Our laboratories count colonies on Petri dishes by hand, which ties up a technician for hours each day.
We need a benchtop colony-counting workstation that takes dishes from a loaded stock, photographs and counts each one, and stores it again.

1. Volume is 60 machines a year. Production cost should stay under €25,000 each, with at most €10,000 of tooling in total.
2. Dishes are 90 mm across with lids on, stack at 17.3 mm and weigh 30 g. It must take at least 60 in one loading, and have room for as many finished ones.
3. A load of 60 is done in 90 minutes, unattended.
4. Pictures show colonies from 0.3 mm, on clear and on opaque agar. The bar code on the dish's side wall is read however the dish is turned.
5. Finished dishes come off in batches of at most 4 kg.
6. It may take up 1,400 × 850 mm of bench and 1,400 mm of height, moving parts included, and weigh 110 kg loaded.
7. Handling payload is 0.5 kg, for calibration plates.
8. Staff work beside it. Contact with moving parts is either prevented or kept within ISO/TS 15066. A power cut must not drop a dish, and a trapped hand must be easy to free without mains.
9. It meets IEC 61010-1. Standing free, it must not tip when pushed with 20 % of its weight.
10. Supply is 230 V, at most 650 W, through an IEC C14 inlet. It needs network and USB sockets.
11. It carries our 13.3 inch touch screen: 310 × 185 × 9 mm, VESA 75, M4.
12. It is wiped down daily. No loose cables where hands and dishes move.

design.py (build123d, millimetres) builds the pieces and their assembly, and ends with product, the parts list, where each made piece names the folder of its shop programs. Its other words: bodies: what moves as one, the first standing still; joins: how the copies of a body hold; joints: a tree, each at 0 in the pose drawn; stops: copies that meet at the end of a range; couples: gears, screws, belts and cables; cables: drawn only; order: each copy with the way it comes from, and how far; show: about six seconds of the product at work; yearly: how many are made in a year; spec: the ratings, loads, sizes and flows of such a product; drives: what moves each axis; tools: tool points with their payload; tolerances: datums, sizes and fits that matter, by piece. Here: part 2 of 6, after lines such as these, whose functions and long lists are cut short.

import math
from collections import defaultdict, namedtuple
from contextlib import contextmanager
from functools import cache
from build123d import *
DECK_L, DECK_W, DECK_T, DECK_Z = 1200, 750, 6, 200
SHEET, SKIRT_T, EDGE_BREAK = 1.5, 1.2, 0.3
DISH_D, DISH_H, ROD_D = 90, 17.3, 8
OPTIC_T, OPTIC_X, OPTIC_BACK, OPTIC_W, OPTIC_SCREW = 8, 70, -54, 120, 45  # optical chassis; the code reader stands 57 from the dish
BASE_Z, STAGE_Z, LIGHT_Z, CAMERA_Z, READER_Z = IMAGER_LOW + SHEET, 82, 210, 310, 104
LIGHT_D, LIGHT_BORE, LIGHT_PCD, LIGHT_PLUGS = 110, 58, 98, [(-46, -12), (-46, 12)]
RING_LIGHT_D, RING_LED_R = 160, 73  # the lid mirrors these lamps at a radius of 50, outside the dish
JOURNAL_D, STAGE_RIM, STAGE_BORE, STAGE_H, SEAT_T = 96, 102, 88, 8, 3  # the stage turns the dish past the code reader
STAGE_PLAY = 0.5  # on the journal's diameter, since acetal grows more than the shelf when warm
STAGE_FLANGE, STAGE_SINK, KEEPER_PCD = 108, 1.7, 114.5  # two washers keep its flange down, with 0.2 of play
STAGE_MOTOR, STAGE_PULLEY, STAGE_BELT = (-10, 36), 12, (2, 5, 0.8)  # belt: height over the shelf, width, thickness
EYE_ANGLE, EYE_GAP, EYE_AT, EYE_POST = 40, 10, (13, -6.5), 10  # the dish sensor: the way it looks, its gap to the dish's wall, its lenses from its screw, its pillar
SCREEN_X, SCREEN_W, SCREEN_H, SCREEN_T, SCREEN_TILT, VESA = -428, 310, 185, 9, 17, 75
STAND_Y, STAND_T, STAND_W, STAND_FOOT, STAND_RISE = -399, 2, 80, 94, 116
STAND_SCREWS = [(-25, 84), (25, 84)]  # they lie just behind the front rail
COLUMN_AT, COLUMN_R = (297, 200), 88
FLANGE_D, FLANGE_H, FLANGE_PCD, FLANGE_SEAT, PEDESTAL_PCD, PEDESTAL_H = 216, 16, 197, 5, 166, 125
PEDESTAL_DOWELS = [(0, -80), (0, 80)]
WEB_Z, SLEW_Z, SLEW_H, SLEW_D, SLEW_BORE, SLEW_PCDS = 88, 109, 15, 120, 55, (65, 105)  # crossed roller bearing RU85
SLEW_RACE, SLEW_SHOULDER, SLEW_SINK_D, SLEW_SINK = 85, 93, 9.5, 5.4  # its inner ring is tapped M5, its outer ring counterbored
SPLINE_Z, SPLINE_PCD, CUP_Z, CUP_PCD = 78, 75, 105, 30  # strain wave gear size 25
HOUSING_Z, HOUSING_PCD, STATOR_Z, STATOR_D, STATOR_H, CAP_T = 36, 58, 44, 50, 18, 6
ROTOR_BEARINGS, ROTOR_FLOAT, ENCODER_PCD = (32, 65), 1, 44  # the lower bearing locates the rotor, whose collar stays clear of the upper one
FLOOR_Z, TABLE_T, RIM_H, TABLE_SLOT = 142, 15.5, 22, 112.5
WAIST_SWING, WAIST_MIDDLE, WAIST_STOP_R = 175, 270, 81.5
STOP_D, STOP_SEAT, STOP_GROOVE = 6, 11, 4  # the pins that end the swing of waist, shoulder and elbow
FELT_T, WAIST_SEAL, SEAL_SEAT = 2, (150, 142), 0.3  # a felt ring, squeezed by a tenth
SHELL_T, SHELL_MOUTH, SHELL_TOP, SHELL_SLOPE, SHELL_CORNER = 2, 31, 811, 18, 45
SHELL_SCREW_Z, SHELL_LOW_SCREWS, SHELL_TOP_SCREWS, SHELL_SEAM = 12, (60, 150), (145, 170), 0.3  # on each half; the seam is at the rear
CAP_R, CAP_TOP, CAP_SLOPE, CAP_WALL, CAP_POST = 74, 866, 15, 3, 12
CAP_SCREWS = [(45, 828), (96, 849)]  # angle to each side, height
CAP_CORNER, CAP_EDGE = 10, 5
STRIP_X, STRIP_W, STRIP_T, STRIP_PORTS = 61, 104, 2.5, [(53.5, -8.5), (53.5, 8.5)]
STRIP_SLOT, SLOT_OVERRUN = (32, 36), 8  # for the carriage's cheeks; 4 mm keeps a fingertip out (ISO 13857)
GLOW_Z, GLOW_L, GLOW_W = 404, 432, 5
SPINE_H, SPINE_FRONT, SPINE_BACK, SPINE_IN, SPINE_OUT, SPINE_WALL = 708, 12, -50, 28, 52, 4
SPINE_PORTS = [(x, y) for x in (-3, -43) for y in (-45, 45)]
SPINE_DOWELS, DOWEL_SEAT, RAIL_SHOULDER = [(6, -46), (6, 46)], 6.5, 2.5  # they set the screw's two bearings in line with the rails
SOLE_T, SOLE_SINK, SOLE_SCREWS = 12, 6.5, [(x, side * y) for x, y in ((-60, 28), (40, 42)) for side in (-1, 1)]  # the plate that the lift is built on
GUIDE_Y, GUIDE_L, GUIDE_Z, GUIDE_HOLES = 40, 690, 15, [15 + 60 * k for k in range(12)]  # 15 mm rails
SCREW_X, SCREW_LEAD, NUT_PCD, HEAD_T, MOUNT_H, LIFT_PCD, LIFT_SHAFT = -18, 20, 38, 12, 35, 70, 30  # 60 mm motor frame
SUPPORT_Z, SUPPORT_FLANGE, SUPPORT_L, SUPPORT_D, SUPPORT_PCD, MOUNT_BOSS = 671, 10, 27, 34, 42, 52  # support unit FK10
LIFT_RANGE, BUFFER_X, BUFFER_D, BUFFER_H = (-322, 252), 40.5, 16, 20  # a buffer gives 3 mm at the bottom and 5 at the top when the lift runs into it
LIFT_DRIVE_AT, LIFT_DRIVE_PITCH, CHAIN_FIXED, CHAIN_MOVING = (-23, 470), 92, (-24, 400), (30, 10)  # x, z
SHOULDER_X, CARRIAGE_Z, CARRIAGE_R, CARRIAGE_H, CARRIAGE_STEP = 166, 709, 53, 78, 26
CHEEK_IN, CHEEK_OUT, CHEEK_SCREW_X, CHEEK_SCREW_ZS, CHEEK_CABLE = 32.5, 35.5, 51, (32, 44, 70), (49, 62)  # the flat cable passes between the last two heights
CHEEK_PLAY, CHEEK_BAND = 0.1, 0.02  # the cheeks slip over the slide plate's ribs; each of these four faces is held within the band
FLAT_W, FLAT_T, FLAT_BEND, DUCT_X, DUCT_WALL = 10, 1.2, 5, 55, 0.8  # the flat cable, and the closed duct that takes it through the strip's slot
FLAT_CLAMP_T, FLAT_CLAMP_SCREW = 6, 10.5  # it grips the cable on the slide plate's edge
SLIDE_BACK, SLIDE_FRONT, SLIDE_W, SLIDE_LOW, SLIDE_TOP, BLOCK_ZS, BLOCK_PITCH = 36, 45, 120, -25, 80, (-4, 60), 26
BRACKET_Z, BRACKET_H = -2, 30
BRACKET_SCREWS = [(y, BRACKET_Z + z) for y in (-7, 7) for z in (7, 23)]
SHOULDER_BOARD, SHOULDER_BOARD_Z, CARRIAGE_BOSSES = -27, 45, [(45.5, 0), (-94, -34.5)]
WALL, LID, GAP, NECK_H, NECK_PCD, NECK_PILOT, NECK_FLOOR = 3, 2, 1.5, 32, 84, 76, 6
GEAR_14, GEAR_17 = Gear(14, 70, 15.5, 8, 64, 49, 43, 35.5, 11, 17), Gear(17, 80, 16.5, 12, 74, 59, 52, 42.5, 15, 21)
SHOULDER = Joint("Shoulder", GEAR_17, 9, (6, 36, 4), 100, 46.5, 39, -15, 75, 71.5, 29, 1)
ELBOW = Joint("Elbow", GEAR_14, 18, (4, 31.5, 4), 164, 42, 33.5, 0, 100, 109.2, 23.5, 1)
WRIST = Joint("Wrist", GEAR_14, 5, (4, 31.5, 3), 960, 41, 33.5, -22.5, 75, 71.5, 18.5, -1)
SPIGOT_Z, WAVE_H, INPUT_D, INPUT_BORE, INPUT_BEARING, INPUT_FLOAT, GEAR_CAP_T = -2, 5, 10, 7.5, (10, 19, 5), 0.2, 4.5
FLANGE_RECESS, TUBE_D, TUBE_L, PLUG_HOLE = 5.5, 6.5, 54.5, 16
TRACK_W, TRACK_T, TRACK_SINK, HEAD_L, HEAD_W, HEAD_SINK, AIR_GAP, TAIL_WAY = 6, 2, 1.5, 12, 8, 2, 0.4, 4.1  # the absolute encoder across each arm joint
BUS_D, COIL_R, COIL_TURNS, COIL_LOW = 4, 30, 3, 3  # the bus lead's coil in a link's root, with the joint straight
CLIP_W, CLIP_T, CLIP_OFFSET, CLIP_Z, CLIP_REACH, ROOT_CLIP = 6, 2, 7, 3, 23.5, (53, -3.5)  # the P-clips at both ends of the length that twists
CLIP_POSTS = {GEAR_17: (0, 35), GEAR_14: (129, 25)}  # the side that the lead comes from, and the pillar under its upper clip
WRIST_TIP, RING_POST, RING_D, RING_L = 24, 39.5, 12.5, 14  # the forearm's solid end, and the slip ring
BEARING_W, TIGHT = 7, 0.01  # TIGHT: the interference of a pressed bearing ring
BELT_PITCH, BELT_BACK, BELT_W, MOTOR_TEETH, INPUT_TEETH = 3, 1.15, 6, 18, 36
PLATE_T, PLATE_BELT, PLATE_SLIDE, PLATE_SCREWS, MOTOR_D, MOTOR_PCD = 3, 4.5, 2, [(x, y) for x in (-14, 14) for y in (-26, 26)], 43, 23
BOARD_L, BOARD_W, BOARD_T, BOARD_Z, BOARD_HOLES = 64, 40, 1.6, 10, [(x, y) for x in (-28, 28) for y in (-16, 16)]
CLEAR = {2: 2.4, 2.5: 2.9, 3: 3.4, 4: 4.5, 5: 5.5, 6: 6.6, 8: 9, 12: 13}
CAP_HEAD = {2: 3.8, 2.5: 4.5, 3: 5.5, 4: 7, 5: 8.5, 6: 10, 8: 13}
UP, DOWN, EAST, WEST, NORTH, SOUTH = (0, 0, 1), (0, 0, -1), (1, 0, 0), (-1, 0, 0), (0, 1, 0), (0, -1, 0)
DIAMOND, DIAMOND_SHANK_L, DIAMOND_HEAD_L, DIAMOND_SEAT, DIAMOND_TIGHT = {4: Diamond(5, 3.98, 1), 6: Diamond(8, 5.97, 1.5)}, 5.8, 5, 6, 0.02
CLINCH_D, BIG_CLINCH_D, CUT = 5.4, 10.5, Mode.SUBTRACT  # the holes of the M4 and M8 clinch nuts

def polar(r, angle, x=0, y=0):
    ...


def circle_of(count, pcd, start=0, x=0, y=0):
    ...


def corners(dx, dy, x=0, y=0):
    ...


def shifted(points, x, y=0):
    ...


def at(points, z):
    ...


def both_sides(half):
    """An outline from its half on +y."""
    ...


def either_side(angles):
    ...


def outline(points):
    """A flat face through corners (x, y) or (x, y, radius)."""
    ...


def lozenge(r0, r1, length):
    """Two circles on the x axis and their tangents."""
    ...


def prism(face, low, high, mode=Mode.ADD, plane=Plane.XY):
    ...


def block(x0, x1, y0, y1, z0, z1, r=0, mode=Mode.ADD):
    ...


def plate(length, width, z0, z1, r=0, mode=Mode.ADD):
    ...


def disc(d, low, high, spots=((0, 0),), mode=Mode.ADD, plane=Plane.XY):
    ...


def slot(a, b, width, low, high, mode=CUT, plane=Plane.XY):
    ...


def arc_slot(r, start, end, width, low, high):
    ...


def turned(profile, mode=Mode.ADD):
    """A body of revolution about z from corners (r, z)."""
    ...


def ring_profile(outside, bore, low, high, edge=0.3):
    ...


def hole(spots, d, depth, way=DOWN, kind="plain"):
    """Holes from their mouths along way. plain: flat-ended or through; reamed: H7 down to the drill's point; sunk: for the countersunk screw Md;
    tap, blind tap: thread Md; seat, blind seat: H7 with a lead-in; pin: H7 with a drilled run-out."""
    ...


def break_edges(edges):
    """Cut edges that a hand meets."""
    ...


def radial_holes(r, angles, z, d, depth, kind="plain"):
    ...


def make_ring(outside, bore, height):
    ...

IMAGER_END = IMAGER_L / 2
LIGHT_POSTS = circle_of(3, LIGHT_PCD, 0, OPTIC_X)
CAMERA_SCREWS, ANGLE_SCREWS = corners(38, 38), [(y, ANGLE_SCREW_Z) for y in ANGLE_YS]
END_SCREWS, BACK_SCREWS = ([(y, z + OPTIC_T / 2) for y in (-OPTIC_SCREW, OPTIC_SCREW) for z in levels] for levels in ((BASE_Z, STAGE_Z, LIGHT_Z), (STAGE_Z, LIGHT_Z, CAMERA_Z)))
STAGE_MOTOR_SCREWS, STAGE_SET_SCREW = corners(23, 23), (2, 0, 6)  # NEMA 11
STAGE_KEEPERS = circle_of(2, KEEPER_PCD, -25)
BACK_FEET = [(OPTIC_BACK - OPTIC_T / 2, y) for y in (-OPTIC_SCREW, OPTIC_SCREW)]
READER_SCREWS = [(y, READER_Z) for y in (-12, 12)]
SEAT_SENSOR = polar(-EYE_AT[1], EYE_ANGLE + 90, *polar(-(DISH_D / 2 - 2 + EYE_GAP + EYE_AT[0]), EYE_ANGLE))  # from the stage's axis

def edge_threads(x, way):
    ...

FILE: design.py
@cache
def make_optics_back():
    low, high = BASE_Z + OPTIC_T, CAMERA_Z + OPTIC_T + 6
    with BuildPart() as part:
        block(-OPTIC_T, 0, -OPTIC_W / 2, OPTIC_W / 2, low, high)
        for z0, z1 in ((36, 70), (138, LIGHT_Z - 6), (LIGHT_Z + 22, 296)):
            prism(outline([(-32, z0, 8), (32, z0, 8), (32, z1, 8), (-32, z1, 8)]), -OPTIC_T, 0, CUT, Plane.YZ)
        hole([(0, y, z) for y, z in BACK_SCREWS], CLEAR[4], OPTIC_T, WEST)
        hole([(0, y, z) for y, z in READER_SCREWS], CLEAR[3], OPTIC_T, WEST)
        hole([(-OPTIC_T / 2, y, low) for _, y in BACK_FEET], 4, 10, UP, "blind tap")
    return part.part


def optics_shelf(end):
    block(OPTIC_BACK, end, -OPTIC_W / 2, OPTIC_W / 2, 0, OPTIC_T)
    edge_threads(OPTIC_BACK, EAST)


@cache
def make_optics_shelf():
    """It carries the ring light."""
    with BuildPart() as part:
        optics_shelf(IMAGER_END)
        disc(80, 0, OPTIC_T, [(OPTIC_X, 0)], CUT)
        block(OPTIC_BACK + 20, 20, -48, 48, 0, OPTIC_T, 10, CUT)
        edge_threads(IMAGER_END, WEST)
        hole(at(LIGHT_POSTS, OPTIC_T), 3, OPTIC_T, kind="tap")
    return part.part


@cache
def make_stage_shelf():
    screws = at(shifted(STAGE_MOTOR_SCREWS, *STAGE_MOTOR), OPTIC_T)
    with BuildPart() as part:
        optics_shelf(IMAGER_END)
        edge_threads(IMAGER_END, WEST)
        hole([(OPTIC_X, 0, OPTIC_T)], STAGE_FLANGE + 0.6, STAGE_SINK)
        hole([(OPTIC_X, 0, OPTIC_T - STAGE_SINK)], JOURNAL_D, OPTIC_T - STAGE_SINK, kind="seat")
        hole(at(shifted(STAGE_KEEPERS, OPTIC_X), OPTIC_T), 4, OPTIC_T, kind="tap")
        hole(at(shifted([SEAT_SENSOR], OPTIC_X), OPTIC_T), 3, OPTIC_T, kind="tap")
        hole(at([STAGE_MOTOR], OPTIC_T), 22.2, OPTIC_T)
        hole(screws, CLEAR[2.5], OPTIC_T)
        hole(screws, 5, 3)
    return part.part


@cache
def make_camera_shelf():
    """It stands out from the back, so that a hand reaches lens and camera through the hatch."""
    with BuildPart() as part:
        optics_shelf(OPTIC_X + 30)
        disc(34, 0, OPTIC_T, [(OPTIC_X, 0)], CUT)
        hole(at(shifted(CAMERA_SCREWS, OPTIC_X), OPTIC_T), 3, OPTIC_T, kind="tap")
    return part.part


@cache
def make_stage_ring():
    """A plain bearing in the shelf, whose top is z = 0; the belt runs round its rim."""
    r, flange, rim, bore, seat = (JOURNAL_D - STAGE_PLAY) / 2, STAGE_FLANGE / 2, STAGE_RIM / 2, STAGE_BORE / 2, DISH_D / 2 + 2
    with BuildPart() as part:
        turned([(bore, -OPTIC_T), (r - 0.5, -OPTIC_T), (r, 0.5 - OPTIC_T), (r, -STAGE_SINK), (flange, -STAGE_SINK), (flange, -0.2), (rim, -0.2), (rim, STAGE_H - 0.5), (rim - 0.5, STAGE_H),
                (seat, STAGE_H), (seat, STAGE_H - SEAT_T), (bore, STAGE_H - SEAT_T)])
    return part.part


@cache
def make_dish_seat():
    """Day-and-night acrylic: black under the ring light, white over the backlight."""
    with BuildPart() as part:
        disc(DISH_D + 3.6, 0, SEAT_T)
    return part.part


@cache
def make_stage_motor():
    """NEMA 11, with its driver at the far end; its face is z = 0."""
    with BuildPart() as part:
        plate(28, 28, -45, 0, 3)
        disc(22, 0, 2)
        hole([(0, 0, 2)], 5.06, 30)
        hole(at(STAGE_MOTOR_SCREWS, 0), 2.5, 4.5)
    return part.part


@cache
def make_stage_shaft():
    with BuildPart() as part:
        disc(5, -27.9, 15)
        block(STAGE_SET_SCREW[0], 3, -3, 3, 3, 15, mode=CUT)
    return part.part


@cache
def make_stage_pulley():
    r, low, high = STAGE_PULLEY / 2, OPTIC_T + STAGE_BELT[0] - 0.3, OPTIC_T + sum(STAGE_BELT[:2]) + 0.3
    with BuildPart() as part:
        turned([(2.5, 3), (r + 2, 3), (r + 2, low), (r, low), (r, high), (r + 2, high), (r + 2, OPTIC_T + STAGE_H), (2.5, OPTIC_T + STAGE_H)])
        hole([STAGE_SET_SCREW], 3, r + 1, EAST)
    return part.part


@cache
def make_stage_belt():
    return belt_band([(*STAGE_MOTOR, STAGE_PULLEY / 2), (OPTIC_X, 0, STAGE_RIM / 2)], *STAGE_BELT)


def lamp_board(d):
    with BuildPart() as part:
        disc(d, 0, BOARD_T)
        disc(LIGHT_BORE, 0, BOARD_T, mode=CUT)
        hole(at(circle_of(3, LIGHT_PCD), BOARD_T), 3.2, BOARD_T)
    return part.part


@cache
def make_ring_light():
    return lamp_board(RING_LIGHT_D)


@cache
def make_light_board():
    return lamp_board(LIGHT_D)


@cache
def make_camera():
    with BuildPart() as part:
        plate(46, 46, 0, 4, 4)
        plate(29, 29, 4, 42, 2)
        hole([(0, 0, 0)], 25.4, 5, UP)  # C-mount
        hole(at(CAMERA_SCREWS, 4), CLEAR[3], 4)
    return part.part


@cache
def make_lens():
    with BuildPart() as part:
        turned([(0, -38), (13, -38), (13, -41), (16, -41), (16, -30), (15, -30), (15, -20), (16, -20), (16, -12), (14.5, -12), (14.5, 0), (12.7, 0), (12.7, 4), (0, 4)])
    return part.part


@cache
def make_code_reader():
    with BuildPart() as part:
        block(0, 22, -20, 20, -12, 12, 3)
        block(20, 22, -13, 13, -7, 7, mode=CUT)
        hole([(0, y, 0) for y, _ in READER_SCREWS], 3, 6, EAST)
    return part.part


@cache
def make_dish_sensor():
    """Reflex light sensor with one fixing lug; it looks along x, square onto the clear wall of the dish."""
    with BuildPart() as part:
        block(-8, 12, -4, 4, 0, 3, 1)
        block(4, 12, -17, 4, 0, 6, 1)
        block(-8, -2, -15, -4, 0, 5, 1)
        disc(4, 12, EYE_AT[0], [(EYE_AT[1] + y, 3) for y in (-4, 4)], plane=Plane.YZ)  # lenses
        hole([(0, 0, 3)], CLEAR[3], 3)
    return part.part


STAND_BACK = Plane((0, 0, 0), x_dir=EAST, z_dir=(0, *polar(-1, -SCREEN_TILT)))  # the screen lies on it
VESA_HOLES = corners(VESA, VESA)  # VESA 75


@cache
def make_screen_stand():
    t, lean = STAND_T, 90 - SCREEN_TILT
    reach = STAND_RISE + VESA / 2 + 10
    top, knee = polar(reach, lean), (t / math.tan(math.radians(lean / 2)), t)
    with BuildPart() as part:
        prism(outline([(STAND_FOOT, 0), (STAND_FOOT, t), (*knee, t), polar(t, lean - 90, *top), top, (0, 0, 2 * t)]), -STAND_W / 2, STAND_W / 2, plane=Plane.YZ)
        prism(outline(both_sides([(-48, 47.5, 5), (48, 47.5, 5)])).moved(Pos(0, STAND_RISE)), -t, 0, plane=STAND_BACK)
        hole([STAND_BACK.from_local_coords((x, y + STAND_RISE, 0)) for x, y in VESA_HOLES], CLEAR[4], t, tuple(-STAND_BACK.z_dir))
        hole([STAND_BACK.from_local_coords((0, STAND_RISE, 0))], 30, t, tuple(-STAND_BACK.z_dir))  # for the screen's plug
        hole(at(STAND_SCREWS, t), CLEAR[4], t)
    return part.part


@cache
def make_screen():
    with BuildPart() as part:
        plate(SCREEN_W, SCREEN_H, 0, SCREEN_T, 2)
        plate(SCREEN_W - 7, SCREEN_H - 7, SCREEN_T - 1.5, SCREEN_T, 1, CUT)  # the seam between frame and bezel
        plate(SCREEN_W - 9, SCREEN_H - 9, SCREEN_T - 1.5, SCREEN_T - 0.4)
        plate(SCREEN_W - 16, SCREEN_H - 18, SCREEN_T - 1.5, SCREEN_T, mode=CUT)
        plate(14, 8, 0, 5, 2, CUT)  # its socket
        hole(at(VESA_HOLES, 0), 4, 6, UP)
    return part.part


@cache
def make_screen_glass():
    with BuildPart() as part:
        plate(SCREEN_W - 16.2, SCREEN_H - 18.2, SCREEN_T - 1.5, SCREEN_T - 0.4)
    return part.part


# ======== Pedestal and waist

FLANGE_PROFILE = [(70, 0), (FLANGE_D / 2 - 0.5, 0), (FLANGE_D / 2, 0.5), (FLANGE_D / 2, 7), (FLANGE_D / 2 - 6, 12), (COLUMN_R + 2, FLANGE_H),
                  (78.5, FLANGE_H), (78, FLANGE_H - 0.5), (78, FLANGE_H - 3.5), (70, FLANGE_H - 3.5)]


WAIST_STOP = polar(WAIST_STOP_R, WAIST_MIDDLE - 180)
SLEW_INNER_SCREWS, SLEW_OUTER_SCREWS = (circle_of(8, pcd) for pcd in SLEW_PCDS)


def stop_groove(r, swing, z):
    """A stop pin runs in it, and meets its end a degree past the controller's range."""
    arc_slot(r, 179 - swing, 181 + swing, STOP_D + 1, z, z + STOP_GROOVE)


@cache
def make_pedestal_flange():
    with BuildPart() as part:
        turned(FLANGE_PROFILE)
        for angle in range(30, 360, 60):
            slot(polar(FLANGE_PCD / 2 + 0.5, angle), polar(FLANGE_D, angle), 18, FLANGE_SEAT, FLANGE_H)
        hole(at(circle_of(6, FLANGE_PCD, 30), FLANGE_SEAT), CLEAR[8], FLANGE_SEAT)
        hole(at(circle_of(6, PEDESTAL_PCD), 0), CLEAR[5], FLANGE_H, UP)
        hole(at(circle_of(6, PEDESTAL_PCD), 0), 10, 6, UP)
        hole(at(PEDESTAL_DOWELS[:1], 0), 6, 7, UP, "pin")
        hole(at(PEDESTAL_DOWELS[1:], 0), DIAMOND[6].shank, DIAMOND_SEAT, UP, "pin")
    return part.part


@cache
def make_pedestal():
    r, seat, felt, top = COLUMN_R, SLEW_D / 2, WAIST_SEAL[0] / 2 + 0.2, PEDESTAL_H - SEAL_SEAT
    with BuildPart() as part:
        turned([(75, FLANGE_H - 3), (77.5, FLANGE_H - 3), (77.9, FLANGE_H - 2.6), (77.9, FLANGE_H), (r, FLANGE_H), (r, PEDESTAL_H - 0.5), (r - 0.5, PEDESTAL_H),
                (felt, PEDESTAL_H), (felt, top), (seat + 0.5, top), (seat, top - 0.5), (seat, SLEW_Z), (SLEW_SHOULDER / 2, SLEW_Z), (SLEW_SHOULDER / 2, SLEW_Z - 2),
                (33, SLEW_Z - 2), (33, WEB_Z + 0.5), (33.5, WEB_Z), (75, WEB_Z)])
        hole(at(circle_of(6, PEDESTAL_PCD), FLANGE_H), 5, 12, UP, "blind tap")
        hole(at(SLEW_OUTER_SCREWS, SLEW_Z), 5, 12, kind="blind tap")
        hole(at(circle_of(6, SPLINE_PCD, 15), WEB_Z), 4, 11, UP, "blind tap")
        hole(at([WAIST_STOP], PEDESTAL_H), STOP_D, STOP_SEAT, kind="pin")
    return part.part


@cache
def make_slew_outer():
    with BuildPart() as part:
        turned(ring_profile(SLEW_D, SLEW_RACE + 0.1, 0, SLEW_H, 0.5))
        hole(at(SLEW_OUTER_SCREWS, SLEW_H), CLEAR[5], SLEW_H)
        hole(at(SLEW_OUTER_SCREWS, SLEW_H), SLEW_SINK_D, SLEW_SINK)
    return part.part


@cache
def make_slew_inner():
    with BuildPart() as part:
        turned(ring_profile(SLEW_RACE, SLEW_BORE, 0, SLEW_H, 0.5))
        hole(at(SLEW_INNER_SCREWS, SLEW_H), 5, SLEW_H)
    return part.part


@cache
def make_circular_spline():
    with BuildPart() as part:
        turned([(31.3, SPLINE_Z), (42.5, SPLINE_Z), (42.5, WEB_Z), (32.99, WEB_Z), (32.99, WEB_Z + 2), (31.3, WEB_Z + 2)])
        hole(at(circle_of(6, SPLINE_PCD, 15), SPLINE_Z), CLEAR[4], WEB_Z - SPLINE_Z, UP)
    return part.part


@cache
def make_flexspline():
    with BuildPart() as part:
        turned([(30.5, SPLINE_Z), (31.25, SPLINE_Z), (31.25, CUP_Z - 2), (20, CUP_Z - 2), (20, CUP_Z), (10, CUP_Z), (10, CUP_Z - 3), (30.5, CUP_Z - 3)])
        hole(at(circle_of(6, CUP_PCD), CUP_Z), CLEAR[6], 3)
    return part.part


WAVE_SCREW = (9.5, 0, WEB_Z + 3)


@cache
def make_wave_generator():
    with BuildPart() as part:
        turned([(10, SPLINE_Z + 1), (30.45, SPLINE_Z + 1), (30.45, WEB_Z), (15, WEB_Z), (15, WEB_Z + 6), (10, WEB_Z + 6)])
        hole([WAVE_SCREW], 4, 6, EAST)
    return part.part


@cache
def make_motor_housing():
    top, seat = SPLINE_Z, ROTOR_BEARINGS[1] + BEARING_W
    with BuildPart() as part:
        turned([(STATOR_D / 2 + 0.5, HOUSING_Z), (32.5, HOUSING_Z), (33, HOUSING_Z + 0.5), (33, top - 6), (45, top - 6), (45, top + 2), (43, top + 2), (42.52, top + 1.5),
                (42.52, top), (32, top), (32, top - 2), (14, top - 2), (14, seat), (16 - TIGHT / 2, seat), (16 - TIGHT / 2, ROTOR_BEARINGS[1] + 0.5), (16.5, ROTOR_BEARINGS[1]), (23, ROTOR_BEARINGS[1]),
                (23, STATOR_Z + STATOR_H), (STATOR_D / 2, STATOR_Z + STATOR_H), (STATOR_D / 2, HOUSING_Z + 0.5)])
        hole(at(circle_of(6, SPLINE_PCD, 15), top), CLEAR[4], 6)
        hole(at(circle_of(4, HOUSING_PCD, 45), HOUSING_Z), 3, 8, UP, "blind tap")
    return part.part


MOTOR_LEAD_AT = (20.5, 0)


@cache
def make_motor_cap():
    low, seat = HOUSING_Z - CAP_T, ROTOR_BEARINGS[0]
    with BuildPart() as part:
        turned([(14, low), (32.5, low), (33, low + 0.5), (33, HOUSING_Z), (24.98, HOUSING_Z), (24.98, HOUSING_Z + 2.5), (24.5, HOUSING_Z + 3),
                (16.5, HOUSING_Z + 3), (16.01, HOUSING_Z + 2.5), (16.01, seat), (14, seat)])
        hole(at(circle_of(4, HOUSING_PCD, 45), low), CLEAR[3], CAP_T, UP)
        hole(at(circle_of(2, ENCODER_PCD, 90), low), 3, CAP_T + 3, UP, "tap")
        hole([(*MOTOR_LEAD_AT, low)], 7, CAP_T + 3, UP)
    return part.part


ROTOR_COLLAR = ROTOR_BEARINGS[1] - ROTOR_FLOAT
ROTOR_PROFILE = [(6.5, 20), (9.5, 20), (10 + TIGHT / 2, 20.5), (10 + TIGHT / 2, ROTOR_BEARINGS[0] + BEARING_W), (11, ROTOR_BEARINGS[0] + BEARING_W), (11, STATOR_Z + STATOR_H - 2),
                 (11.8, STATOR_Z + STATOR_H - 2), (11.8, ROTOR_COLLAR), (10, ROTOR_COLLAR), (10, WEB_Z + 5.5), (9.5, WEB_Z + 6), (6.5, WEB_Z + 6)]


@cache
def make_rotor_shaft():
    with BuildPart() as part:
        turned(ROTOR_PROFILE)
        block(WAVE_SCREW[0], 11, -5, 5, WEB_Z - 1, WEB_Z + 6, mode=CUT)
    return part.part


@cache
def make_waist_stator():
    """Twelve wound teeth in a ring of laminations."""
    with BuildPart() as part:
        turned(ring_profile(STATOR_D - 0.04, 30.6, 0, STATOR_H))
        for angle in range(15, 360, 30):
            slot(polar(17, angle), polar(20, angle), 2, 0, STATOR_H)
    return part.part


@cache
def make_encoder_head():
    with BuildPart() as part:
        disc(52, -3, 0)
        disc(38, -9, -3)
        disc(30.2, -9, 0, mode=CUT)
        block(16, 27, -5, 5, -9, 0, mode=CUT)
        hole(at(circle_of(2, ENCODER_PCD, 90), 0), CLEAR[3], 3)
    return part.part


@cache
def make_waist_seal():
    with BuildPart() as part:
        disc(WAIST_SEAL[0], 0, FELT_T)
        disc(WAIST_SEAL[1], 0, FELT_T, mode=CUT)
    return part.part


@cache
def make_cable_tube():
    with BuildPart() as part:
        turned([(5.5, 0), (6, 0), (6, 106), (5.5, 106)])
    return part.part


SLEW_TOP, HUB_LOW = SLEW_Z + SLEW_H - FLOOR_Z, CUP_Z - FLOOR_Z
TABLE_PROFILE = [(6.03, HUB_LOW - 3), (9.6, HUB_LOW - 3), (9.99, HUB_LOW - 2.6), (9.99, HUB_LOW), (22, HUB_LOW), (22, -30), (SLEW_BORE / 2 - 0.5, -30), (SLEW_BORE / 2, -29.5),
                 (SLEW_BORE / 2, SLEW_TOP), (38, SLEW_TOP), (38, -TABLE_T), (COLUMN_R - 0.5, -TABLE_T), (COLUMN_R, 0.5 - TABLE_T), (COLUMN_R, 0), (COLUMN_R - SHELL_T, 0),
                 (COLUMN_R - SHELL_T, RIM_H - 1), (COLUMN_R - SHELL_T - 1, RIM_H), (80, RIM_H), (80, 0), (6.03, 0)]


@cache
def make_turntable():
    with BuildPart() as part:
        turned(TABLE_PROFILE)
        slot(polar(2, TABLE_SLOT), polar(70, TABLE_SLOT), 10, -10, 0)  # cable way
        slot(polar(2, TABLE_SLOT), polar(9, TABLE_SLOT), 10, -20, 0)
        hole([(BUFFER_X, 0, 0)], 4, 8, kind="blind tap")
        hole(at(SPINE_DOWELS, 0), 4, DOWEL_SEAT, kind="pin")
        hole(at(SOLE_SCREWS, 0), 6, TABLE_T, kind="tap")
        hole(at(SLEW_INNER_SCREWS, 0), CLEAR[5], -SLEW_TOP)
        hole(at(SLEW_INNER_SCREWS, 0), SLEW_SINK_D, SLEW_SINK)
        hole(at(circle_of(6, CUP_PCD), HUB_LOW), 6, 10.5, UP, "blind tap")
        stop_groove(WAIST_STOP_R, WAIST_SWING, -TABLE_T)
        radial_holes(COLUMN_R - SHELL_T, (0, *either_side(SHELL_LOW_SCREWS)), SHELL_SCREW_Z, 4, 6.5, "tap")
    return part.part


# ======== Column and lift

HEAD_TOP = SPINE_H + HEAD_T
LIFT_MOTOR_Z = HEAD_TOP + MOUNT_H
CAP_POST_R = CAP_R - CAP_WALL - CAP_POST / 2 - 0.4
CAP_POSTS = [polar(CAP_POST_R, angle) for angle in either_side([angle for angle, _ in CAP_SCREWS])]
LIFT_DRIVE_SCREWS = [(LIFT_DRIVE_AT[0], SPINE_OUT, LIFT_DRIVE_AT[1] + z) for z in (-LIFT_DRIVE_PITCH / 2, LIFT_DRIVE_PITCH / 2)]
ANCHOR_EAR, HEAD_CABLE, GLOW_CABLE = BUFFER_X - CHAIN_MOVING[0], (-23, 61), (54, 0)
CHEEK_Y, CHEEK_Z = (CHEEK_IN + CHEEK_OUT) / 2, sum(CHEEK_CABLE) / 2


def spine_section(stock=0):
    """Two closed boxes and a back; stock is left on the rails' seats and shoulders for the mill."""
    front, back, wall = SPINE_FRONT + stock, SPINE_BACK, SPINE_WALL
    shoulder, edge = SPINE_FRONT + RAIL_SHOULDER, GUIDE_Y - 7.5 + stock
    inside, outside = SPINE_IN + wall, SPINE_OUT - wall
    with BuildSketch() as section:
        add(outline(both_sides([(back + wall, SPINE_IN, 2), (shoulder, SPINE_IN), (shoulder, edge), (front, edge), (front, SPINE_OUT), (back, SPINE_OUT, 3)])[::-1]))
        for side in (-1, 1):
            void = [(-4, inside), (-10, outside), (-36, outside), (-39, 38), (back + wall, 38), (back + wall, inside)]
            add(outline([(x, side * y, 2) for x, y in void][::side]), mode=CUT)
        with Locations(*SPINE_PORTS):
            Circle(2.5, mode=CUT)
    return section.sketch


@cache
def make_sole_plate():
    """Spine and strip are screwed to it from below; it is bolted down from above, over the screws of the waist's bearing."""
    with BuildPart() as part:
        prism(outline(both_sides([(-70, 34, 4), (-52, 54, 4), (54, 54, 4), (STRIP_X, 47, 4)])), 0, SOLE_T)
        disc(BUFFER_D + 4, 0, SOLE_T, [(BUFFER_X, 0)], CUT)
        hole([(SCREW_X, 0, SOLE_T)], 19 - TIGHT, 5, kind="blind seat")
        hole([(SCREW_X, 0, SOLE_T - 5)], 15, 1)
        hole(at(SPINE_DOWELS[:1], SOLE_T), 4, SOLE_T, kind="seat")
        hole(at(SPINE_DOWELS[1:], SOLE_T), DIAMOND[4].shank, SOLE_T, kind="seat")
        hole(at(SOLE_SCREWS, SOLE_T), CLEAR[6], SOLE_T)
        hole(at(SOLE_SCREWS, SOLE_T), 11, SOLE_SINK)
        for spots, d in ((SPINE_PORTS, 6), (STRIP_PORTS, 3)):
            hole(at(spots, 0), CLEAR[d], SOLE_T, UP)
            hole(at(spots, 0), CAP_HEAD[d] + 1, SOLE_SINK, UP)
    return part.part


@cache
def make_spine():
    with BuildPart() as part:
        prism(spine_section(), SOLE_T, SPINE_H)
        hole(at(SPINE_PORTS, SOLE_T), 6, 18, UP, "tap")
        hole(at(SPINE_PORTS, SPINE_H), 6, 16, DOWN, "tap")
        hole(at(SPINE_DOWELS, SOLE_T), 4, DOWEL_SEAT, UP, "reamed")
        hole(at(SPINE_DOWELS[:1], SPINE_H), 4, DOWEL_SEAT, DOWN, "reamed")
        hole(at(SPINE_DOWELS[1:], SPINE_H), DIAMOND[4].shank, DIAMOND_SEAT, DOWN, "reamed")
        hole([(SPINE_FRONT, y, GUIDE_Z + z) for y in (-GUIDE_Y, GUIDE_Y) for z in GUIDE_HOLES], 4, 8.5, WEST, "blind tap")
        hole(LIFT_DRIVE_SCREWS + [(CHAIN_FIXED[0] + ANCHOR_EAR, SPINE_OUT, CHAIN_FIXED[1])], 4, SPINE_WALL, SOUTH, "tap")
    return part.part


def rail_section(width, height, play=0):
    """A guide rail, waisted for its ball tracks."""
    w, h, waist = width / 2 + play, height + play, 0.38 * width + play
    return outline(both_sides([(0, w), (0.35 * height, w), (0.48 * height, waist), (0.62 * height - play, waist), (0.75 * height - play, w), (h, w)]))


@cache
def make_lift_rail():
    spots = [(12.5, 0, z) for z in GUIDE_HOLES]
    with BuildPart() as part:
        prism(rail_section(15, 12.5), 0, GUIDE_L)
        hole(spots, CLEAR[4], 12.5, WEST)
        hole(spots, 7.5, 5.3, WEST)
    return part.part


BLOCK_H = SLIDE_BACK - SPINE_FRONT
BLOCK_SCREWS = [(BLOCK_H, y, 0) for y in (-BLOCK_PITCH / 2, BLOCK_PITCH / 2)]


@cache
def make_lift_block():
    with BuildPart() as part:
        block(4.5, BLOCK_H, -17, 17, -12, 12)
        block(4.5, BLOCK_H - 1, -16.5, 16.5, -20, 20)
        prism(rail_section(15, 12.5, 0.03), -20, 20, CUT)
        hole(BLOCK_SCREWS, 4, 7, WEST)
    return part.part


SUPPORT_LOW = SUPPORT_Z + 1
LOCKNUT_Z, THREAD_TOP, SCREW_TOP = SUPPORT_LOW + SUPPORT_L, SUPPORT_LOW + 36, SUPPORT_LOW + 51
COUPLING_Z, COUPLING_H = THREAD_TOP + 4, 24
COUPLING_SCREWS = [(-3.5, 0, COUPLING_Z + 4.5), (-5, 0, COUPLING_Z + COUPLING_H - 4.5)]
SUPPORT_SCREWS = circle_of(4, SUPPORT_PCD, 45)


@cache
def make_ball_screw():
    with BuildPart() as part:
        turned([(0, SOLE_T - 5), (4.6, SOLE_T - 5), (5, SOLE_T - 4.6), (5, SOLE_T + 2), (8, SOLE_T + 2), (8, SUPPORT_LOW), (5, SUPPORT_LOW),
                (5, THREAD_TOP), (4, THREAD_TOP), (4, SCREW_TOP), (0, SCREW_TOP)])
        block(-5, COUPLING_SCREWS[0][0], -4, 4, COUPLING_Z, SCREW_TOP, mode=CUT)
    return part.part


NUT_SCREWS = circle_of(4, NUT_PCD, 45)


@cache
def make_ball_nut():
    """DIN 69051 form B; the flange stands on z = 0."""
    with BuildPart() as part:
        disc(48, 0, 10)
        plate(48, 40, 0, 10, mode=Mode.INTERSECT)
        disc(27.98, -47, 0)
        hole([(0, 0, 10)], 16.06, 57)
        hole(at(NUT_SCREWS, 10), CLEAR[5], 10)
    return part.part


@cache
def make_nut_bracket():
    reach = SLIDE_BACK - SCREW_X
    with BuildPart() as part:
        prism(outline(both_sides([(-22, 21, 5), (22, 21, 12), (36, 14, 12), (reach, 14)])), 0, BRACKET_H)
        hole([(0, 0, BRACKET_H)], 28, BRACKET_H, kind="seat")
        hole(at(NUT_SCREWS, BRACKET_H), 5, 12, kind="blind tap")
        hole([(reach, y, z - BRACKET_Z) for y, z in BRACKET_SCREWS], 5, 13, WEST, "blind tap")
    return part.part


SLIDE_SCREWS = [(side * GUIDE_Y + y, z) for side in (-1, 1) for _, y, _ in BLOCK_SCREWS for z in BLOCK_ZS]
RIB_Y = CHEEK_IN - CHEEK_PLAY / 2
BUFFER_NOTCH = SPINE_H + FLOOR_Z + DECK_Z - BUFFER_H - CARRIAGE_Z - LIFT_RANGE[1]

@cache
def make_slide_plate():
    w, rib, notch = SLIDE_W / 2, STRIP_X - STRIP_T - 1.5, BUFFER_D / 2 + 3
    brackets = [(SLIDE_FRONT, y, z) for y, z in BRACKET_SCREWS]
    with BuildPart() as part:
        prism(outline([(-w, SLIDE_LOW, 3), (w, SLIDE_LOW, 3), (w, SLIDE_TOP, 3), (notch, SLIDE_TOP), (notch, BUFFER_NOTCH, 3.5), (-notch, BUFFER_NOTCH, 3.5), (-notch, SLIDE_TOP), (-w, SLIDE_TOP, 3)]),
              SLIDE_BACK, SLIDE_FRONT, plane=Plane.YZ)
        for y0, y1 in ((-RIB_Y, -14), (14, RIB_Y)):
            block(SLIDE_FRONT, rib, y0, y1, CHEEK_SCREW_ZS[0] - 6, CHEEK_SCREW_ZS[-1] + 6)
        hole([(SLIDE_FRONT, y, z) for y, z in SLIDE_SCREWS], CLEAR[4], SLIDE_FRONT - SLIDE_BACK, WEST)
        hole([(rib, y, z) for y, z in SLIDE_SCREWS if abs(y) < CHEEK_IN and z > 0], 8, rib - SLIDE_FRONT, WEST)
        hole(brackets, 6, SLIDE_FRONT - SLIDE_BACK, WEST)  # the nut finds its place on the screw before these are tightened
        hole(brackets, 10, 4, WEST)
        for side in (-1, 1):
            hole([(CHEEK_SCREW_X, side * RIB_Y, z) for z in CHEEK_SCREW_ZS], 5, 12.5, (0, -side, 0), "blind tap")
        hole([(BUFFER_X, w, CHAIN_MOVING[1])], 4, 8, SOUTH, "blind tap")
        hole([(BUFFER_X, w, CHEEK_Z + FLAT_CLAMP_SCREW)], 3, 7, SOUTH, "blind tap")
    return part.part


@cache
def make_head_plate():
    with BuildPart() as part:
        disc(2 * (COLUMN_R - SHELL_T), 0, HEAD_T)
        block(STRIP_X - STRIP_T - 0.3, COLUMN_R, -COLUMN_R, COLUMN_R, 0, HEAD_T, mode=CUT)
        block(-COLUMN_R, SCREW_X, -3.5, 3.5, 5, HEAD_T, mode=CUT)  # a key reaches the coupling's lower screw here
        hole([(SCREW_X, 0, HEAD_T)], MOUNT_BOSS, HEAD_T, kind="seat")
        hole(at(circle_of(4, LIFT_PCD, 45, SCREW_X) + [(BUFFER_X, 0)], HEAD_T), 4, HEAD_T, kind="tap")
        hole(at(SPINE_PORTS, HEAD_T), CLEAR[6], HEAD_T)
        hole(at(SPINE_DOWELS, 0), 4, DOWEL_SEAT, UP, "pin")
        hole(at(STRIP_PORTS, HEAD_T), CLEAR[3], HEAD_T)
        hole(at(CAP_POSTS, HEAD_T), CLEAR[5], HEAD_T)
        hole(at(CAP_POSTS, 0), 10, 5, UP)
        hole(at([HEAD_CABLE], HEAD_T), 12, HEAD_T)
        hole(at([GLOW_CABLE], HEAD_T), 5, HEAD_T)
        radial_holes(COLUMN_R - SHELL_T, either_side(SHELL_TOP_SCREWS), HEAD_T / 2, 4, 8, "blind tap")
    return part.part


@cache
def make_screw_support():
    """FK10: its flange stands on z = 0."""
    with BuildPart() as part:
        plate(42, 42, 0, SUPPORT_FLANGE)
        disc(52, 0, SUPPORT_FLANGE, mode=Mode.INTERSECT)
        disc(SUPPORT_D - 0.02, SUPPORT_FLANGE, SUPPORT_L)
        hole([(0, 0, 0)], 15.1, SUPPORT_L, UP)
        hole([(0, 0, 0)], 17, 1, UP)
        hole(at(SUPPORT_SCREWS, 0), CLEAR[4], SUPPORT_FLANGE, UP)
        hole(at(SUPPORT_SCREWS, 0), 8, 4, UP)
    return part.part


@cache
def make_coupling():
    with BuildPart() as part:
        turned([(4, 0), (12.5, 0), (12.5, 9), (11, 9), (11, 16), (12.5, 16), (12.5, COUPLING_H), (5.5, COUPLING_H), (5.5, COUPLING_H / 2), (4, COUPLING_H / 2)])
        hole([(x, y, z - COUPLING_Z) for x, y, z in COUPLING_SCREWS], 4, 10, WEST)
    return part.part


@cache
def make_motor_mount():
    """Its boss goes through the head plate and takes the support unit; z = 0 lies on the plate."""
    low = SUPPORT_Z + SUPPORT_FLANGE - HEAD_TOP
    with BuildPart() as part:
        plate(62, 62, 0, MOUNT_H, 5)
        disc(MOUNT_BOSS - 0.02, low, 0)
        hole([(0, 0, MOUNT_H)], 50, MOUNT_H - 5, kind="blind seat")
        hole([(0, 0, 5)], SUPPORT_D, 5 - low, kind="seat")
        hole([(0, 0, low)], SUPPORT_D + 0.6, 0.5, UP)  # lead-in
        hole(at(circle_of(4, LIFT_PCD, 45), MOUNT_H), CLEAR[4], MOUNT_H)
        hole(at(SUPPORT_SCREWS, low), 4, 10, UP, "blind tap")
        hole([(-MOUNT_BOSS / 2, 0, COUPLING_SCREWS[0][2] - HEAD_TOP)], 6, 10, EAST)
    return part.part


@cache
def make_lift_motor():
    """60 mm frame: flange, stator, brake and encoder cover."""
    with BuildPart() as part:
        plate(60, 60, 0, 7, 4)
        disc(49.98, -3, 0)
        body = outline(both_sides([(-30, 11), (-11, 30), (11, 30), (30, 11)]))
        prism(body, 7, 56)
        prism(body, 57, 82)
        disc(54, 7, 102)
        block(-10, 10, 27, 36, 62, 78, 2)
        disc(30.6, 10, 78, mode=CUT)
        disc(11.06, -3, 10, mode=CUT)
        hole(at(circle_of(4, LIFT_PCD, 45), 7), CLEAR[4], 7)
    return part.part


@cache
def make_lift_rotor():
    with BuildPart() as part:
        turned([(0, -LIFT_SHAFT), (5.5, -LIFT_SHAFT), (5.5, 10.1), (15, 10.1), (15, 54), (5.5, 54), (5.5, 66), (15, 66), (15, 70), (5.5, 70), (5.5, 77.9), (0, 77.9)])
        block(-6, COUPLING_SCREWS[1][0], -5, 5, -LIFT_SHAFT, -8, mode=CUT)
    return part.part


@cache
def make_buffer():
    with BuildPart() as part:
        turned([(0, -6), (2, -6), (2, 0), (BUFFER_D / 2, 0), (BUFFER_D / 2, BUFFER_H - 1), (BUFFER_D / 2 - 1, BUFFER_H), (0, BUFFER_H)])
    return part.part


@cache
def make_chain_anchor():
    with BuildPart() as part:
        block(-6.5, 5.5, 0, 13, -6, 6, 1)
        block(0, ANCHOR_EAR + 4.5, 0, 2, -6, 6)
        hole([(0, 7, 6)], 8.5, 12)
        hole([(ANCHOR_EAR, 2, 0)], CLEAR[4], 2, SOUTH)
    return part.part


@cache
def make_flat_cable_clamp():
    """Base and lid are drawn as one; it stands on y = 0, and the cable runs along x"""
    t = FLAT_CLAMP_T
    with BuildPart() as part:
        block(-3.5, 3.5, 0, t, -FLAT_W / 2 - 2, FLAT_CLAMP_SCREW + 3.5)
        block(-3.5, 3.5, (t - FLAT_T) / 2, (t + FLAT_T) / 2, -FLAT_W / 2 - 0.2, FLAT_W / 2 + 0.2, mode=CUT)
        hole([(0, t, FLAT_CLAMP_SCREW)], CLEAR[3], t, SOUTH)
    return part.part


def strip_section():
    back, edge = STRIP_X - STRIP_T, [(STRIP_X, 44), (STRIP_X + 4, 44), (STRIP_X + 4, 45.5), (STRIP_X - 1, STRIP_W / 2)]
    with BuildSketch() as section:
        add(outline(both_sides([*edge, (back, STRIP_W / 2), (back, 12), (50, 12, 2), (50, 5, 2), (back, 5)])))
        with Locations(*STRIP_PORTS):
            Circle(1.25, mode=CUT)
    return section.sketch


def glow_slot(width, low, high, mode):
    slot((0, GLOW_Z - GLOW_L / 2), (0, GLOW_Z + GLOW_L / 2), width, low, high, mode, Plane.YZ)


@cache
def make_front_strip():
    level = CARRIAGE_Z - DECK_Z - FLOOR_Z
    low, high = level + LIFT_RANGE[0] + CARRIAGE_STEP - SLOT_OVERRUN, level + LIFT_RANGE[1] + CARRIAGE_H - LID + SLOT_OVERRUN
    middle, width = sum(STRIP_SLOT) / 2, STRIP_SLOT[1] - STRIP_SLOT[0]
    with BuildPart() as part:
        prism(strip_section(), SOLE_T, SPINE_H)
        for y in (-middle, middle):
            slot((y, low + width / 2), (y, high - width / 2), width, STRIP_X - STRIP_T, STRIP_X, plane=Plane.YZ)
        glow_slot(GLOW_W, STRIP_X - STRIP_T, STRIP_X, CUT)
        hole(at(STRIP_PORTS, SOLE_T), 3, 9, UP, "tap")
        hole(at(STRIP_PORTS, SPINE_H), 3, 10, DOWN, "tap")
    return part.part


@cache
def make_light_guide():
    with BuildPart() as part:
        glow_slot(GLOW_W - 0.2, STRIP_X - 3, STRIP_X, Mode.ADD)
    return part.part


@cache
def make_led_bar():
    with BuildPart() as part:
        block(STRIP_X - 6, STRIP_X - 3, -4.9, 4.9, GLOW_Z - GLOW_L / 2 - 6, GLOW_Z + GLOW_L / 2 + 6)
    return part.part


def column_shell(side):
    """Half of the shell, one rolled sheet; its top slopes up to the rear. It comes off sideways, and lays the lift open."""
    lip, slope = polar(COLUMN_R, SHELL_MOUTH)[0], math.tan(math.radians(SHELL_SLOPE))
    side_view = outline([(-100, 0), (lip, 0), (lip, SHELL_TOP - lip * slope, SHELL_CORNER), (-100, SHELL_TOP + 100 * slope)])
    skin = Solid.make_cylinder(COLUMN_R, 2 * SHELL_TOP, Plane((0, 0, -10))).faces().filter_by(GeomType.CYLINDER)[0]
    skin = skin.intersect(Solid.extrude(Plane.XZ.offset(-side * SHELL_SEAM / 2) * side_view, (0, side * 100, 0))).faces()[0]
    with BuildPart() as part:
        thicken(skin, amount=-SHELL_T)
        break_edges(part.faces().sort_by(SortBy.AREA)[-2:].edges())
        radial_holes(COLUMN_R, [side * angle for angle in SHELL_LOW_SCREWS], SHELL_SCREW_Z, CLEAR[4], SHELL_T + 0.5)
        radial_holes(COLUMN_R, [side * angle for angle in SHELL_TOP_SCREWS], SPINE_H + HEAD_T / 2, CLEAR[4], SHELL_T + 0.5)
    return part.part


@cache
def make_left_shell():
    return column_shell(1)


@cache
def make_right_shell():
    return column_shell(-1)


@cache
def make_front_filler():
    with BuildPart() as part:
        disc(2 * COLUMN_R, 0, RIM_H + 2)
        disc(2 * (COLUMN_R - SHELL_T), 0, RIM_H, mode=CUT)
        block(STRIP_X + 0.4, COLUMN_R, -43.8, 43.8, 0, RIM_H + 2, mode=Mode.INTERSECT)
        radial_holes(COLUMN_R, [0], SHELL_SCREW_Z, CLEAR[4], SHELL_T + 0.5)
    return part.part


def cap_body(inset):
    slope = math.tan(math.radians(CAP_SLOPE))
    front, top = STRIP_X - inset, CAP_TOP - inset
    with BuildPart() as part:
        disc(2 * (CAP_R - inset), HEAD_TOP, CAP_TOP + 40)
        prism(outline([(-90, HEAD_TOP), (front, HEAD_TOP), (front, top - front * slope), (-90, top + 90 * slope)]), -90, 90, Mode.INTERSECT, Plane.XZ)
        fillet(part.faces().filter_by(Axis.X).edges().filter_by(Axis.Z), CAP_CORNER - inset)
        fillet(part.faces().filter_by(GeomType.PLANE).sort_by(Axis.Z)[-1].edges(), CAP_EDGE - inset)
    return part.part


@cache
def make_column_cap():
    with BuildPart() as part:
        add(cap_body(0))
        add(cap_body(CAP_WALL), mode=CUT)
        block(STRIP_X - STRIP_T, STRIP_X, -39, 39, SPINE_H, HEAD_TOP)
        for angle, z in CAP_SCREWS:
            for side in (-1, 1):
                disc(10, CAP_R - CAP_WALL - 0.4, CAP_R - 1, plane=Plane((0, 0, z), z_dir=(*polar(1, side * angle), 0)))
            radial_holes(CAP_R, (-angle, angle), z, 4, CAP_WALL + 1, "sunk")
    return part.part


def cap_post(z):
    with BuildPart() as part:
        plate(CAP_POST, CAP_POST, 0, z - HEAD_TOP + 7)
        hole([(0, 0, 0)], 5, 11, UP, "blind tap")
        hole([(CAP_POST / 2, 0, z - HEAD_TOP)], 4, CAP_POST, WEST, "tap")
    return part.part


@cache
def make_cap_post():
    return cap_post(CAP_SCREWS[0][1])


@cache
def make_rear_cap_post():
    return cap_post(CAP_SCREWS[1][1])


# ======== Joints and belt drives; z = 0 is the lip that a joint's unit stands on

def gear_screws(gear):
    return circle_of(gear.screws, gear.pcd)


def output_screws(gear):
    return circle_of(gear.screws, gear.output_pcd, 180 / gear.screws)


def wave_screws(gear):
    return circle_of(4, gear.wave_pcd, 45)


def flange_d(joint):
    return joint.gear.spigot + 5


def flange_low(joint):
    return -joint.lip - GAP - FLANGE_RECESS


def flange_bore(joint):
    return (RING_D if joint is WRIST else TUBE_D) + 0.05


def flange_holes(joint):
    return circle_of(*joint.flange_screws[:2], 45 if joint.flange_screws[0] == 4 else 30)


def flange_dowel(joint):
    return (-joint.flange_screws[1] / 2, 0)


def tail_spot(joint):
    """The encoder head's flat tail goes up through the housing here."""
    return polar(joint.stop_r, joint.head_angle)


def clip_post(gear):
    """The foot of the pillar on the gear cap; the clip's loop points at the joint's axis."""
    return Rot(0, 0, CLIP_POSTS[gear][0]) * Pos(CLIP_REACH, -CLIP_OFFSET, cap_top(gear))


def cap_top(gear):
    return gear.height + GEAR_CAP_T


def belt_z(gear):
    """The middle of the belt."""
    return cap_top(gear) + 4.5


def plate_z(joint):
    """The face of the motor plate that looks toward the belt."""
    return joint.lip + belt_z(joint.gear) + joint.hangs * PLATE_BELT


def tip_radius(teeth):
    return round(teeth * BELT_PITCH / math.tau - 0.38, 2)


@cache
def make_gear_outer(gear):
    """The bearing's outer ring, and the flexspline that hangs from it."""
    r, spigot, wave, top = gear.outside / 2 - 0.01, gear.spigot / 2 + 0.05, gear.wave / 2, gear.height
    with BuildPart() as part:
        turned([(spigot, 0), (r - 0.3, 0), (r, 0.3), (r, top), (spigot + 3, top), (spigot + 3, top - 1), (wave, top - 1), (wave, 0), (wave + 0.4, 0), (wave + 0.4, top - 2.4), (spigot, top - 2.4)])
        hole(at(gear_screws(gear), top), 3.5, top)
    return part.part


@cache
def make_gear_output(gear):
    """The bearing's inner ring with the circular spline."""
    with BuildPart() as part:
        turned(ring_profile(gear.spigot - 0.02, gear.wave + 0.9, SPIGOT_Z, gear.height - 2.5))
        hole(at(output_screws(gear), SPIGOT_Z), 3, 4.5, UP)
    return part.part


@cache
def make_gear_generator(gear):
    with BuildPart() as part:
        turned(ring_profile(gear.wave - 0.1, gear.wave_bore, 0, WAVE_H))
        hole(at(wave_screws(gear), WAVE_H), 3, WAVE_H)
    return part.part


LOWER_BEARING, WAVE_FLANGE, INPUT_FLAT = SPIGOT_Z - INPUT_BEARING[2], WAVE_H + 2.5, INPUT_D / 2 - 0.4


def upper_bearing(gear):
    return gear.height - 1.5


def input_profile(gear):
    r, bore, pilot, rim, top = (INPUT_D + TIGHT) / 2, INPUT_BORE / 2, gear.wave_bore / 2 - 0.01, gear.wave_pcd / 2 + 3.5, belt_z(gear) + 3.5
    step, free = upper_bearing(gear), upper_bearing(gear) + INPUT_BEARING[2]
    return [(bore, LOWER_BEARING), (r - 0.3, LOWER_BEARING), (r, LOWER_BEARING + 0.3), (r, SPIGOT_Z), (5.49, SPIGOT_Z), *([(5.49, -1), (pilot - 0.4, -1), (pilot, -0.6)] if pilot > 6 else []),
            (pilot, WAVE_H), (rim, WAVE_H), (rim, WAVE_FLANGE), (5.7, WAVE_FLANGE), (5.7, step), (r, step), (r, free), (r - 0.015, free + 0.5), (r - 0.015, top - 0.3), (r - 0.3, top), (bore, top)]


def input_shaft(gear):
    """It carries the wave generator between two bearings, which take the belt's pull."""
    with BuildPart() as part:
        turned(input_profile(gear))
        block(INPUT_FLAT, INPUT_D, -INPUT_D, INPUT_D, belt_z(gear) - 3, belt_z(gear) + 4, mode=CUT)
        hole(at(wave_screws(gear), WAVE_FLANGE), CLEAR[3], WAVE_FLANGE - WAVE_H)
    return part.part


@cache
def make_shoulder_input():
    return input_shaft(GEAR_17)


@cache
def make_link_input():
    return input_shaft(GEAR_14)


def gear_cap(gear):
    """It is screwed down while the shaft is turned, and so centres itself; its seat is a little deeper than the bearing needs, so that the screws don't load the balls."""
    r, seat, low, top = gear.outside / 2 - 0.06, INPUT_BEARING[1] / 2 + 0.01, upper_bearing(gear), cap_top(gear)
    floor = low + INPUT_BEARING[2] + INPUT_FLOAT
    turned([(seat + 0.3, low), (13, low), (13, gear.height), (r - 0.5, gear.height), (r, gear.height + 0.5), (r, top), (8, top), (8, floor), (seat, floor), (seat, low + 0.3)])
    hole(at(gear_screws(gear), top), CLEAR[3], GEAR_CAP_T)
    hole([clip_post(gear).position], 3, GEAR_CAP_T, kind="tap")


SHOULDER_POSTS = [(SHOULDER_BOARD - y, x) for x, y in BOARD_HOLES]
CAP_PILLARS, LEDGE_PILLARS = SHOULDER_POSTS[::2], SHOULDER_POSTS[1::2]


@cache
def make_shoulder_gear_cap():
    with BuildPart() as part:
        gear_cap(GEAR_17)
        hole(at(CAP_PILLARS, cap_top(GEAR_17)), 3, GEAR_CAP_T, kind="tap")
    return part.part


@cache
def make_link_gear_cap():
    with BuildPart() as part:
        gear_cap(GEAR_14)
    return part.part


def output_flange(joint):
    """Screwed under the unit's output; the next link hangs on it. The cable tube, or the wrist's slip ring, is glued into its bore."""
    gear, r, low, size = joint.gear, flange_d(joint) / 2 - 0.01, flange_low(joint), joint.flange_screws[2]
    bore, seat, spigot = flange_bore(joint) / 2, INPUT_BEARING[1] / 2, gear.spigot / 2
    with BuildPart() as part:
        turned([(bore + 0.8, low), (r - 0.5, low), (r, low + 0.5), (r, -0.5), (spigot + 0.3, -0.5), (spigot, -0.8), (spigot, SPIGOT_Z), (seat + 0.3, SPIGOT_Z), (seat, SPIGOT_Z - 0.3),
                (seat, LOWER_BEARING), (8, LOWER_BEARING), (8, LOWER_BEARING - 0.5), (bore, LOWER_BEARING - 0.5), (bore, low + 0.8)])
        hole(at(output_screws(gear), low), 6.5, SPIGOT_Z - 4 - low, UP)
        hole(at(output_screws(gear), SPIGOT_Z - 4), CLEAR[3], 4, UP)
        hole(at(flange_holes(joint), low), size, *((SPIGOT_Z - low, UP, "tap") if joint is WRIST else (9, UP, "blind tap")))
        hole(at([flange_dowel(joint)], low), 3, 5.5, UP, "pin")
    return part.part


@cache
def make_shoulder_flange():
    return output_flange(SHOULDER)


@cache
def make_elbow_flange():
    return output_flange(ELBOW)


@cache
def make_wrist_flange():
    return output_flange(WRIST)


def gear_seat(joint, x, top):
    """The bore that centres the unit, and the lip under it with its threads."""
    hole([(x, 0, top)], joint.gear.outside, top - joint.lip, kind="blind seat")
    hole([(x, 0, joint.lip)], flange_d(joint) + 2, joint.lip)
    hole(at(shifted(gear_screws(joint.gear), x), joint.lip), 3, joint.lip, kind="tap")


def head_outline(joint, outer, play=0):
    inner, half = joint.track_r - HEAD_W / 2 + play, HEAD_L / 2 - play
    return outline(both_sides([(outer, half, 3.5 - play), (inner, half, 3.5 - play)]))


def tail_way(joint, x, high):
    hole(at(shifted([tail_spot(joint)], x), high), TAIL_WAY, high)


def head_seat(joint, x, high):
    """In the housing's underside: the pocket for the encoder's head, and the way for its tail."""
    prism(Pos(x, 0) * Rot(0, 0, joint.head_angle) * head_outline(joint, joint.stop_r + 3), 0, HEAD_SINK, CUT)
    tail_way(joint, x, high)


def flange_seat(joint, top, low):
    """In the piece that hangs on a joint: the seat of the encoder's ring, pilot, screws, dowel, and a hole that the bus lead's plug passes."""
    recess = top - FLANGE_RECESS
    hole([(0, 0, top)], 2 * joint.track_r + TRACK_W + 0.06, TRACK_SINK)
    hole([(0, 0, top - TRACK_SINK)], flange_d(joint), FLANGE_RECESS - TRACK_SINK, kind="blind seat")
    hole([(0, 0, recess)], PLUG_HOLE, recess - low)
    hole(at(flange_holes(joint), recess), CLEAR[joint.flange_screws[2]], recess - low)
    hole(at([flange_dowel(joint)], recess), 3, recess - low, kind="seat")


@cache
def make_encoder_track(joint):
    """A magnetised ring on a steel back."""
    return make_ring(2 * joint.track_r + TRACK_W, 2 * joint.track_r - TRACK_W, TRACK_T)


@cache
def make_read_head(joint):
    """About the joint's axis; the housing's underside is z = 0."""
    with BuildPart() as part:
        prism(head_outline(joint, joint.track_r + HEAD_W / 2, 0.05), TRACK_T - TRACK_SINK + AIR_GAP - GAP, HEAD_SINK)
    return part.part


@cache
def make_cable_clip():
    """A P-clip: its screw is on z, and the lead runs along x."""
    loop, half = [(CLIP_OFFSET, CLIP_Z)], CLIP_W / 2
    with BuildPart() as part:
        block(-half, half, -3.5, CLIP_OFFSET, 0, CLIP_T)
        disc(2 * CLIP_Z, -half, half, loop, plane=Plane.YZ)
        disc(BUS_D, -half, half, loop, CUT, Plane.YZ)
        hole([(0, 0, CLIP_T)], CLEAR[3], CLIP_T)
    return part.part


def tube(length):
    with BuildPart() as part:
        turned([(TUBE_D / 2 - 0.5, 0), (TUBE_D / 2, 0), (TUBE_D / 2, length), (TUBE_D / 2 - 0.5, length)])
    return part.part


RING_ARM_Z, RING_Z = WRIST_TIP + 10, WRIST.lip + LOWER_BEARING - 1


@cache
def make_joint_tube():
    """It keeps the harness off the input shaft and the flange's edges."""
    return tube(TUBE_L)


@cache
def make_wrist_tube():
    """It keeps the slip ring's core from turning, and takes its wires up into the forearm."""
    return tube(RING_ARM_Z + SHEET - RING_Z - 0.5)


def toothed(teeth, low, high):
    r = tip_radius(teeth)
    disc(2 * r, low, high)
    disc(1.8, low, high, circle_of(teeth, 2 * r - 0.5, 180 / teeth), CUT)


@cache
def make_motor_pulley():
    """The middle of its belt is z = 0."""
    half = BELT_W / 2 + 0.3
    with BuildPart() as part:
        toothed(MOTOR_TEETH, -half, half)
        disc(20, -4, -half)
        disc(20, half, 4)
        hole([(0, 0, 4)], 4, 8)
        hole([(0, 0, 0)], 3, 9, EAST)
    return part.part


@cache
def make_input_pulley():
    """Its hub stands on the upper bearing's inner ring."""
    with BuildPart() as part:
        toothed(INPUT_TEETH, -3.5, 3.5)
        disc(12.5, -5.5, -3.5)
        hole([(0, 0, 3.5)], INPUT_D, 9)
        hole([(0, 0, 0)], 3, 17, EAST)
    return part.part


def belt_band(wheels, low, width, thickness):
    """A belt round two wheels (x, y, radius)."""
    (x0, y0, r0), (x1, y1, r1) = wheels
    place = Pos(x0, y0) * Rot(0, 0, math.degrees(math.atan2(y1 - y0, x1 - x0)))
    with BuildPart() as part:
        for grown, mode in ((thickness, Mode.ADD), (0, CUT)):
            prism(place * lozenge(r0 + grown, r1 + grown, math.dist((x0, y0), (x1, y1))), low, low + width, mode)
    return part.part


@cache
def make_joint_belt(joint):
    """The back of a timing belt; its teeth are left off"""
    return belt_band([(-joint.span, 0, tip_radius(MOTOR_TEETH)), (0, 0, tip_radius(INPUT_TEETH))], -BELT_W / 2, BELT_W, BELT_BACK)


MOTOR_SCREWS = circle_of(4, MOTOR_PCD, 45)


@cache
def make_flat_motor(height):
    """Its face is z = 0; the encoder lies under the top cover."""
    with BuildPart() as part:
        turned([(2.03, -1), (6, -1), (6, 0), (MOTOR_D / 2, 0), (MOTOR_D / 2, height - 3), (18, height - 3), (18, height), (0, height), (0, height - 3.5), (15, height - 3.5), (15, 5.5), (2.03, 5.5)])
        hole(at(MOTOR_SCREWS, 0), 3, 5, UP)
    return part.part


@cache
def make_flat_rotor(height):
    with BuildPart() as part:
        turned([(0, -12), (2, -12), (2, 5.6), (14.7, 5.6), (14.7, height - 3.6), (0, height - 3.6)])
        block(1.5, 3, -2, 2, -12, -4, mode=CUT)
    return part.part
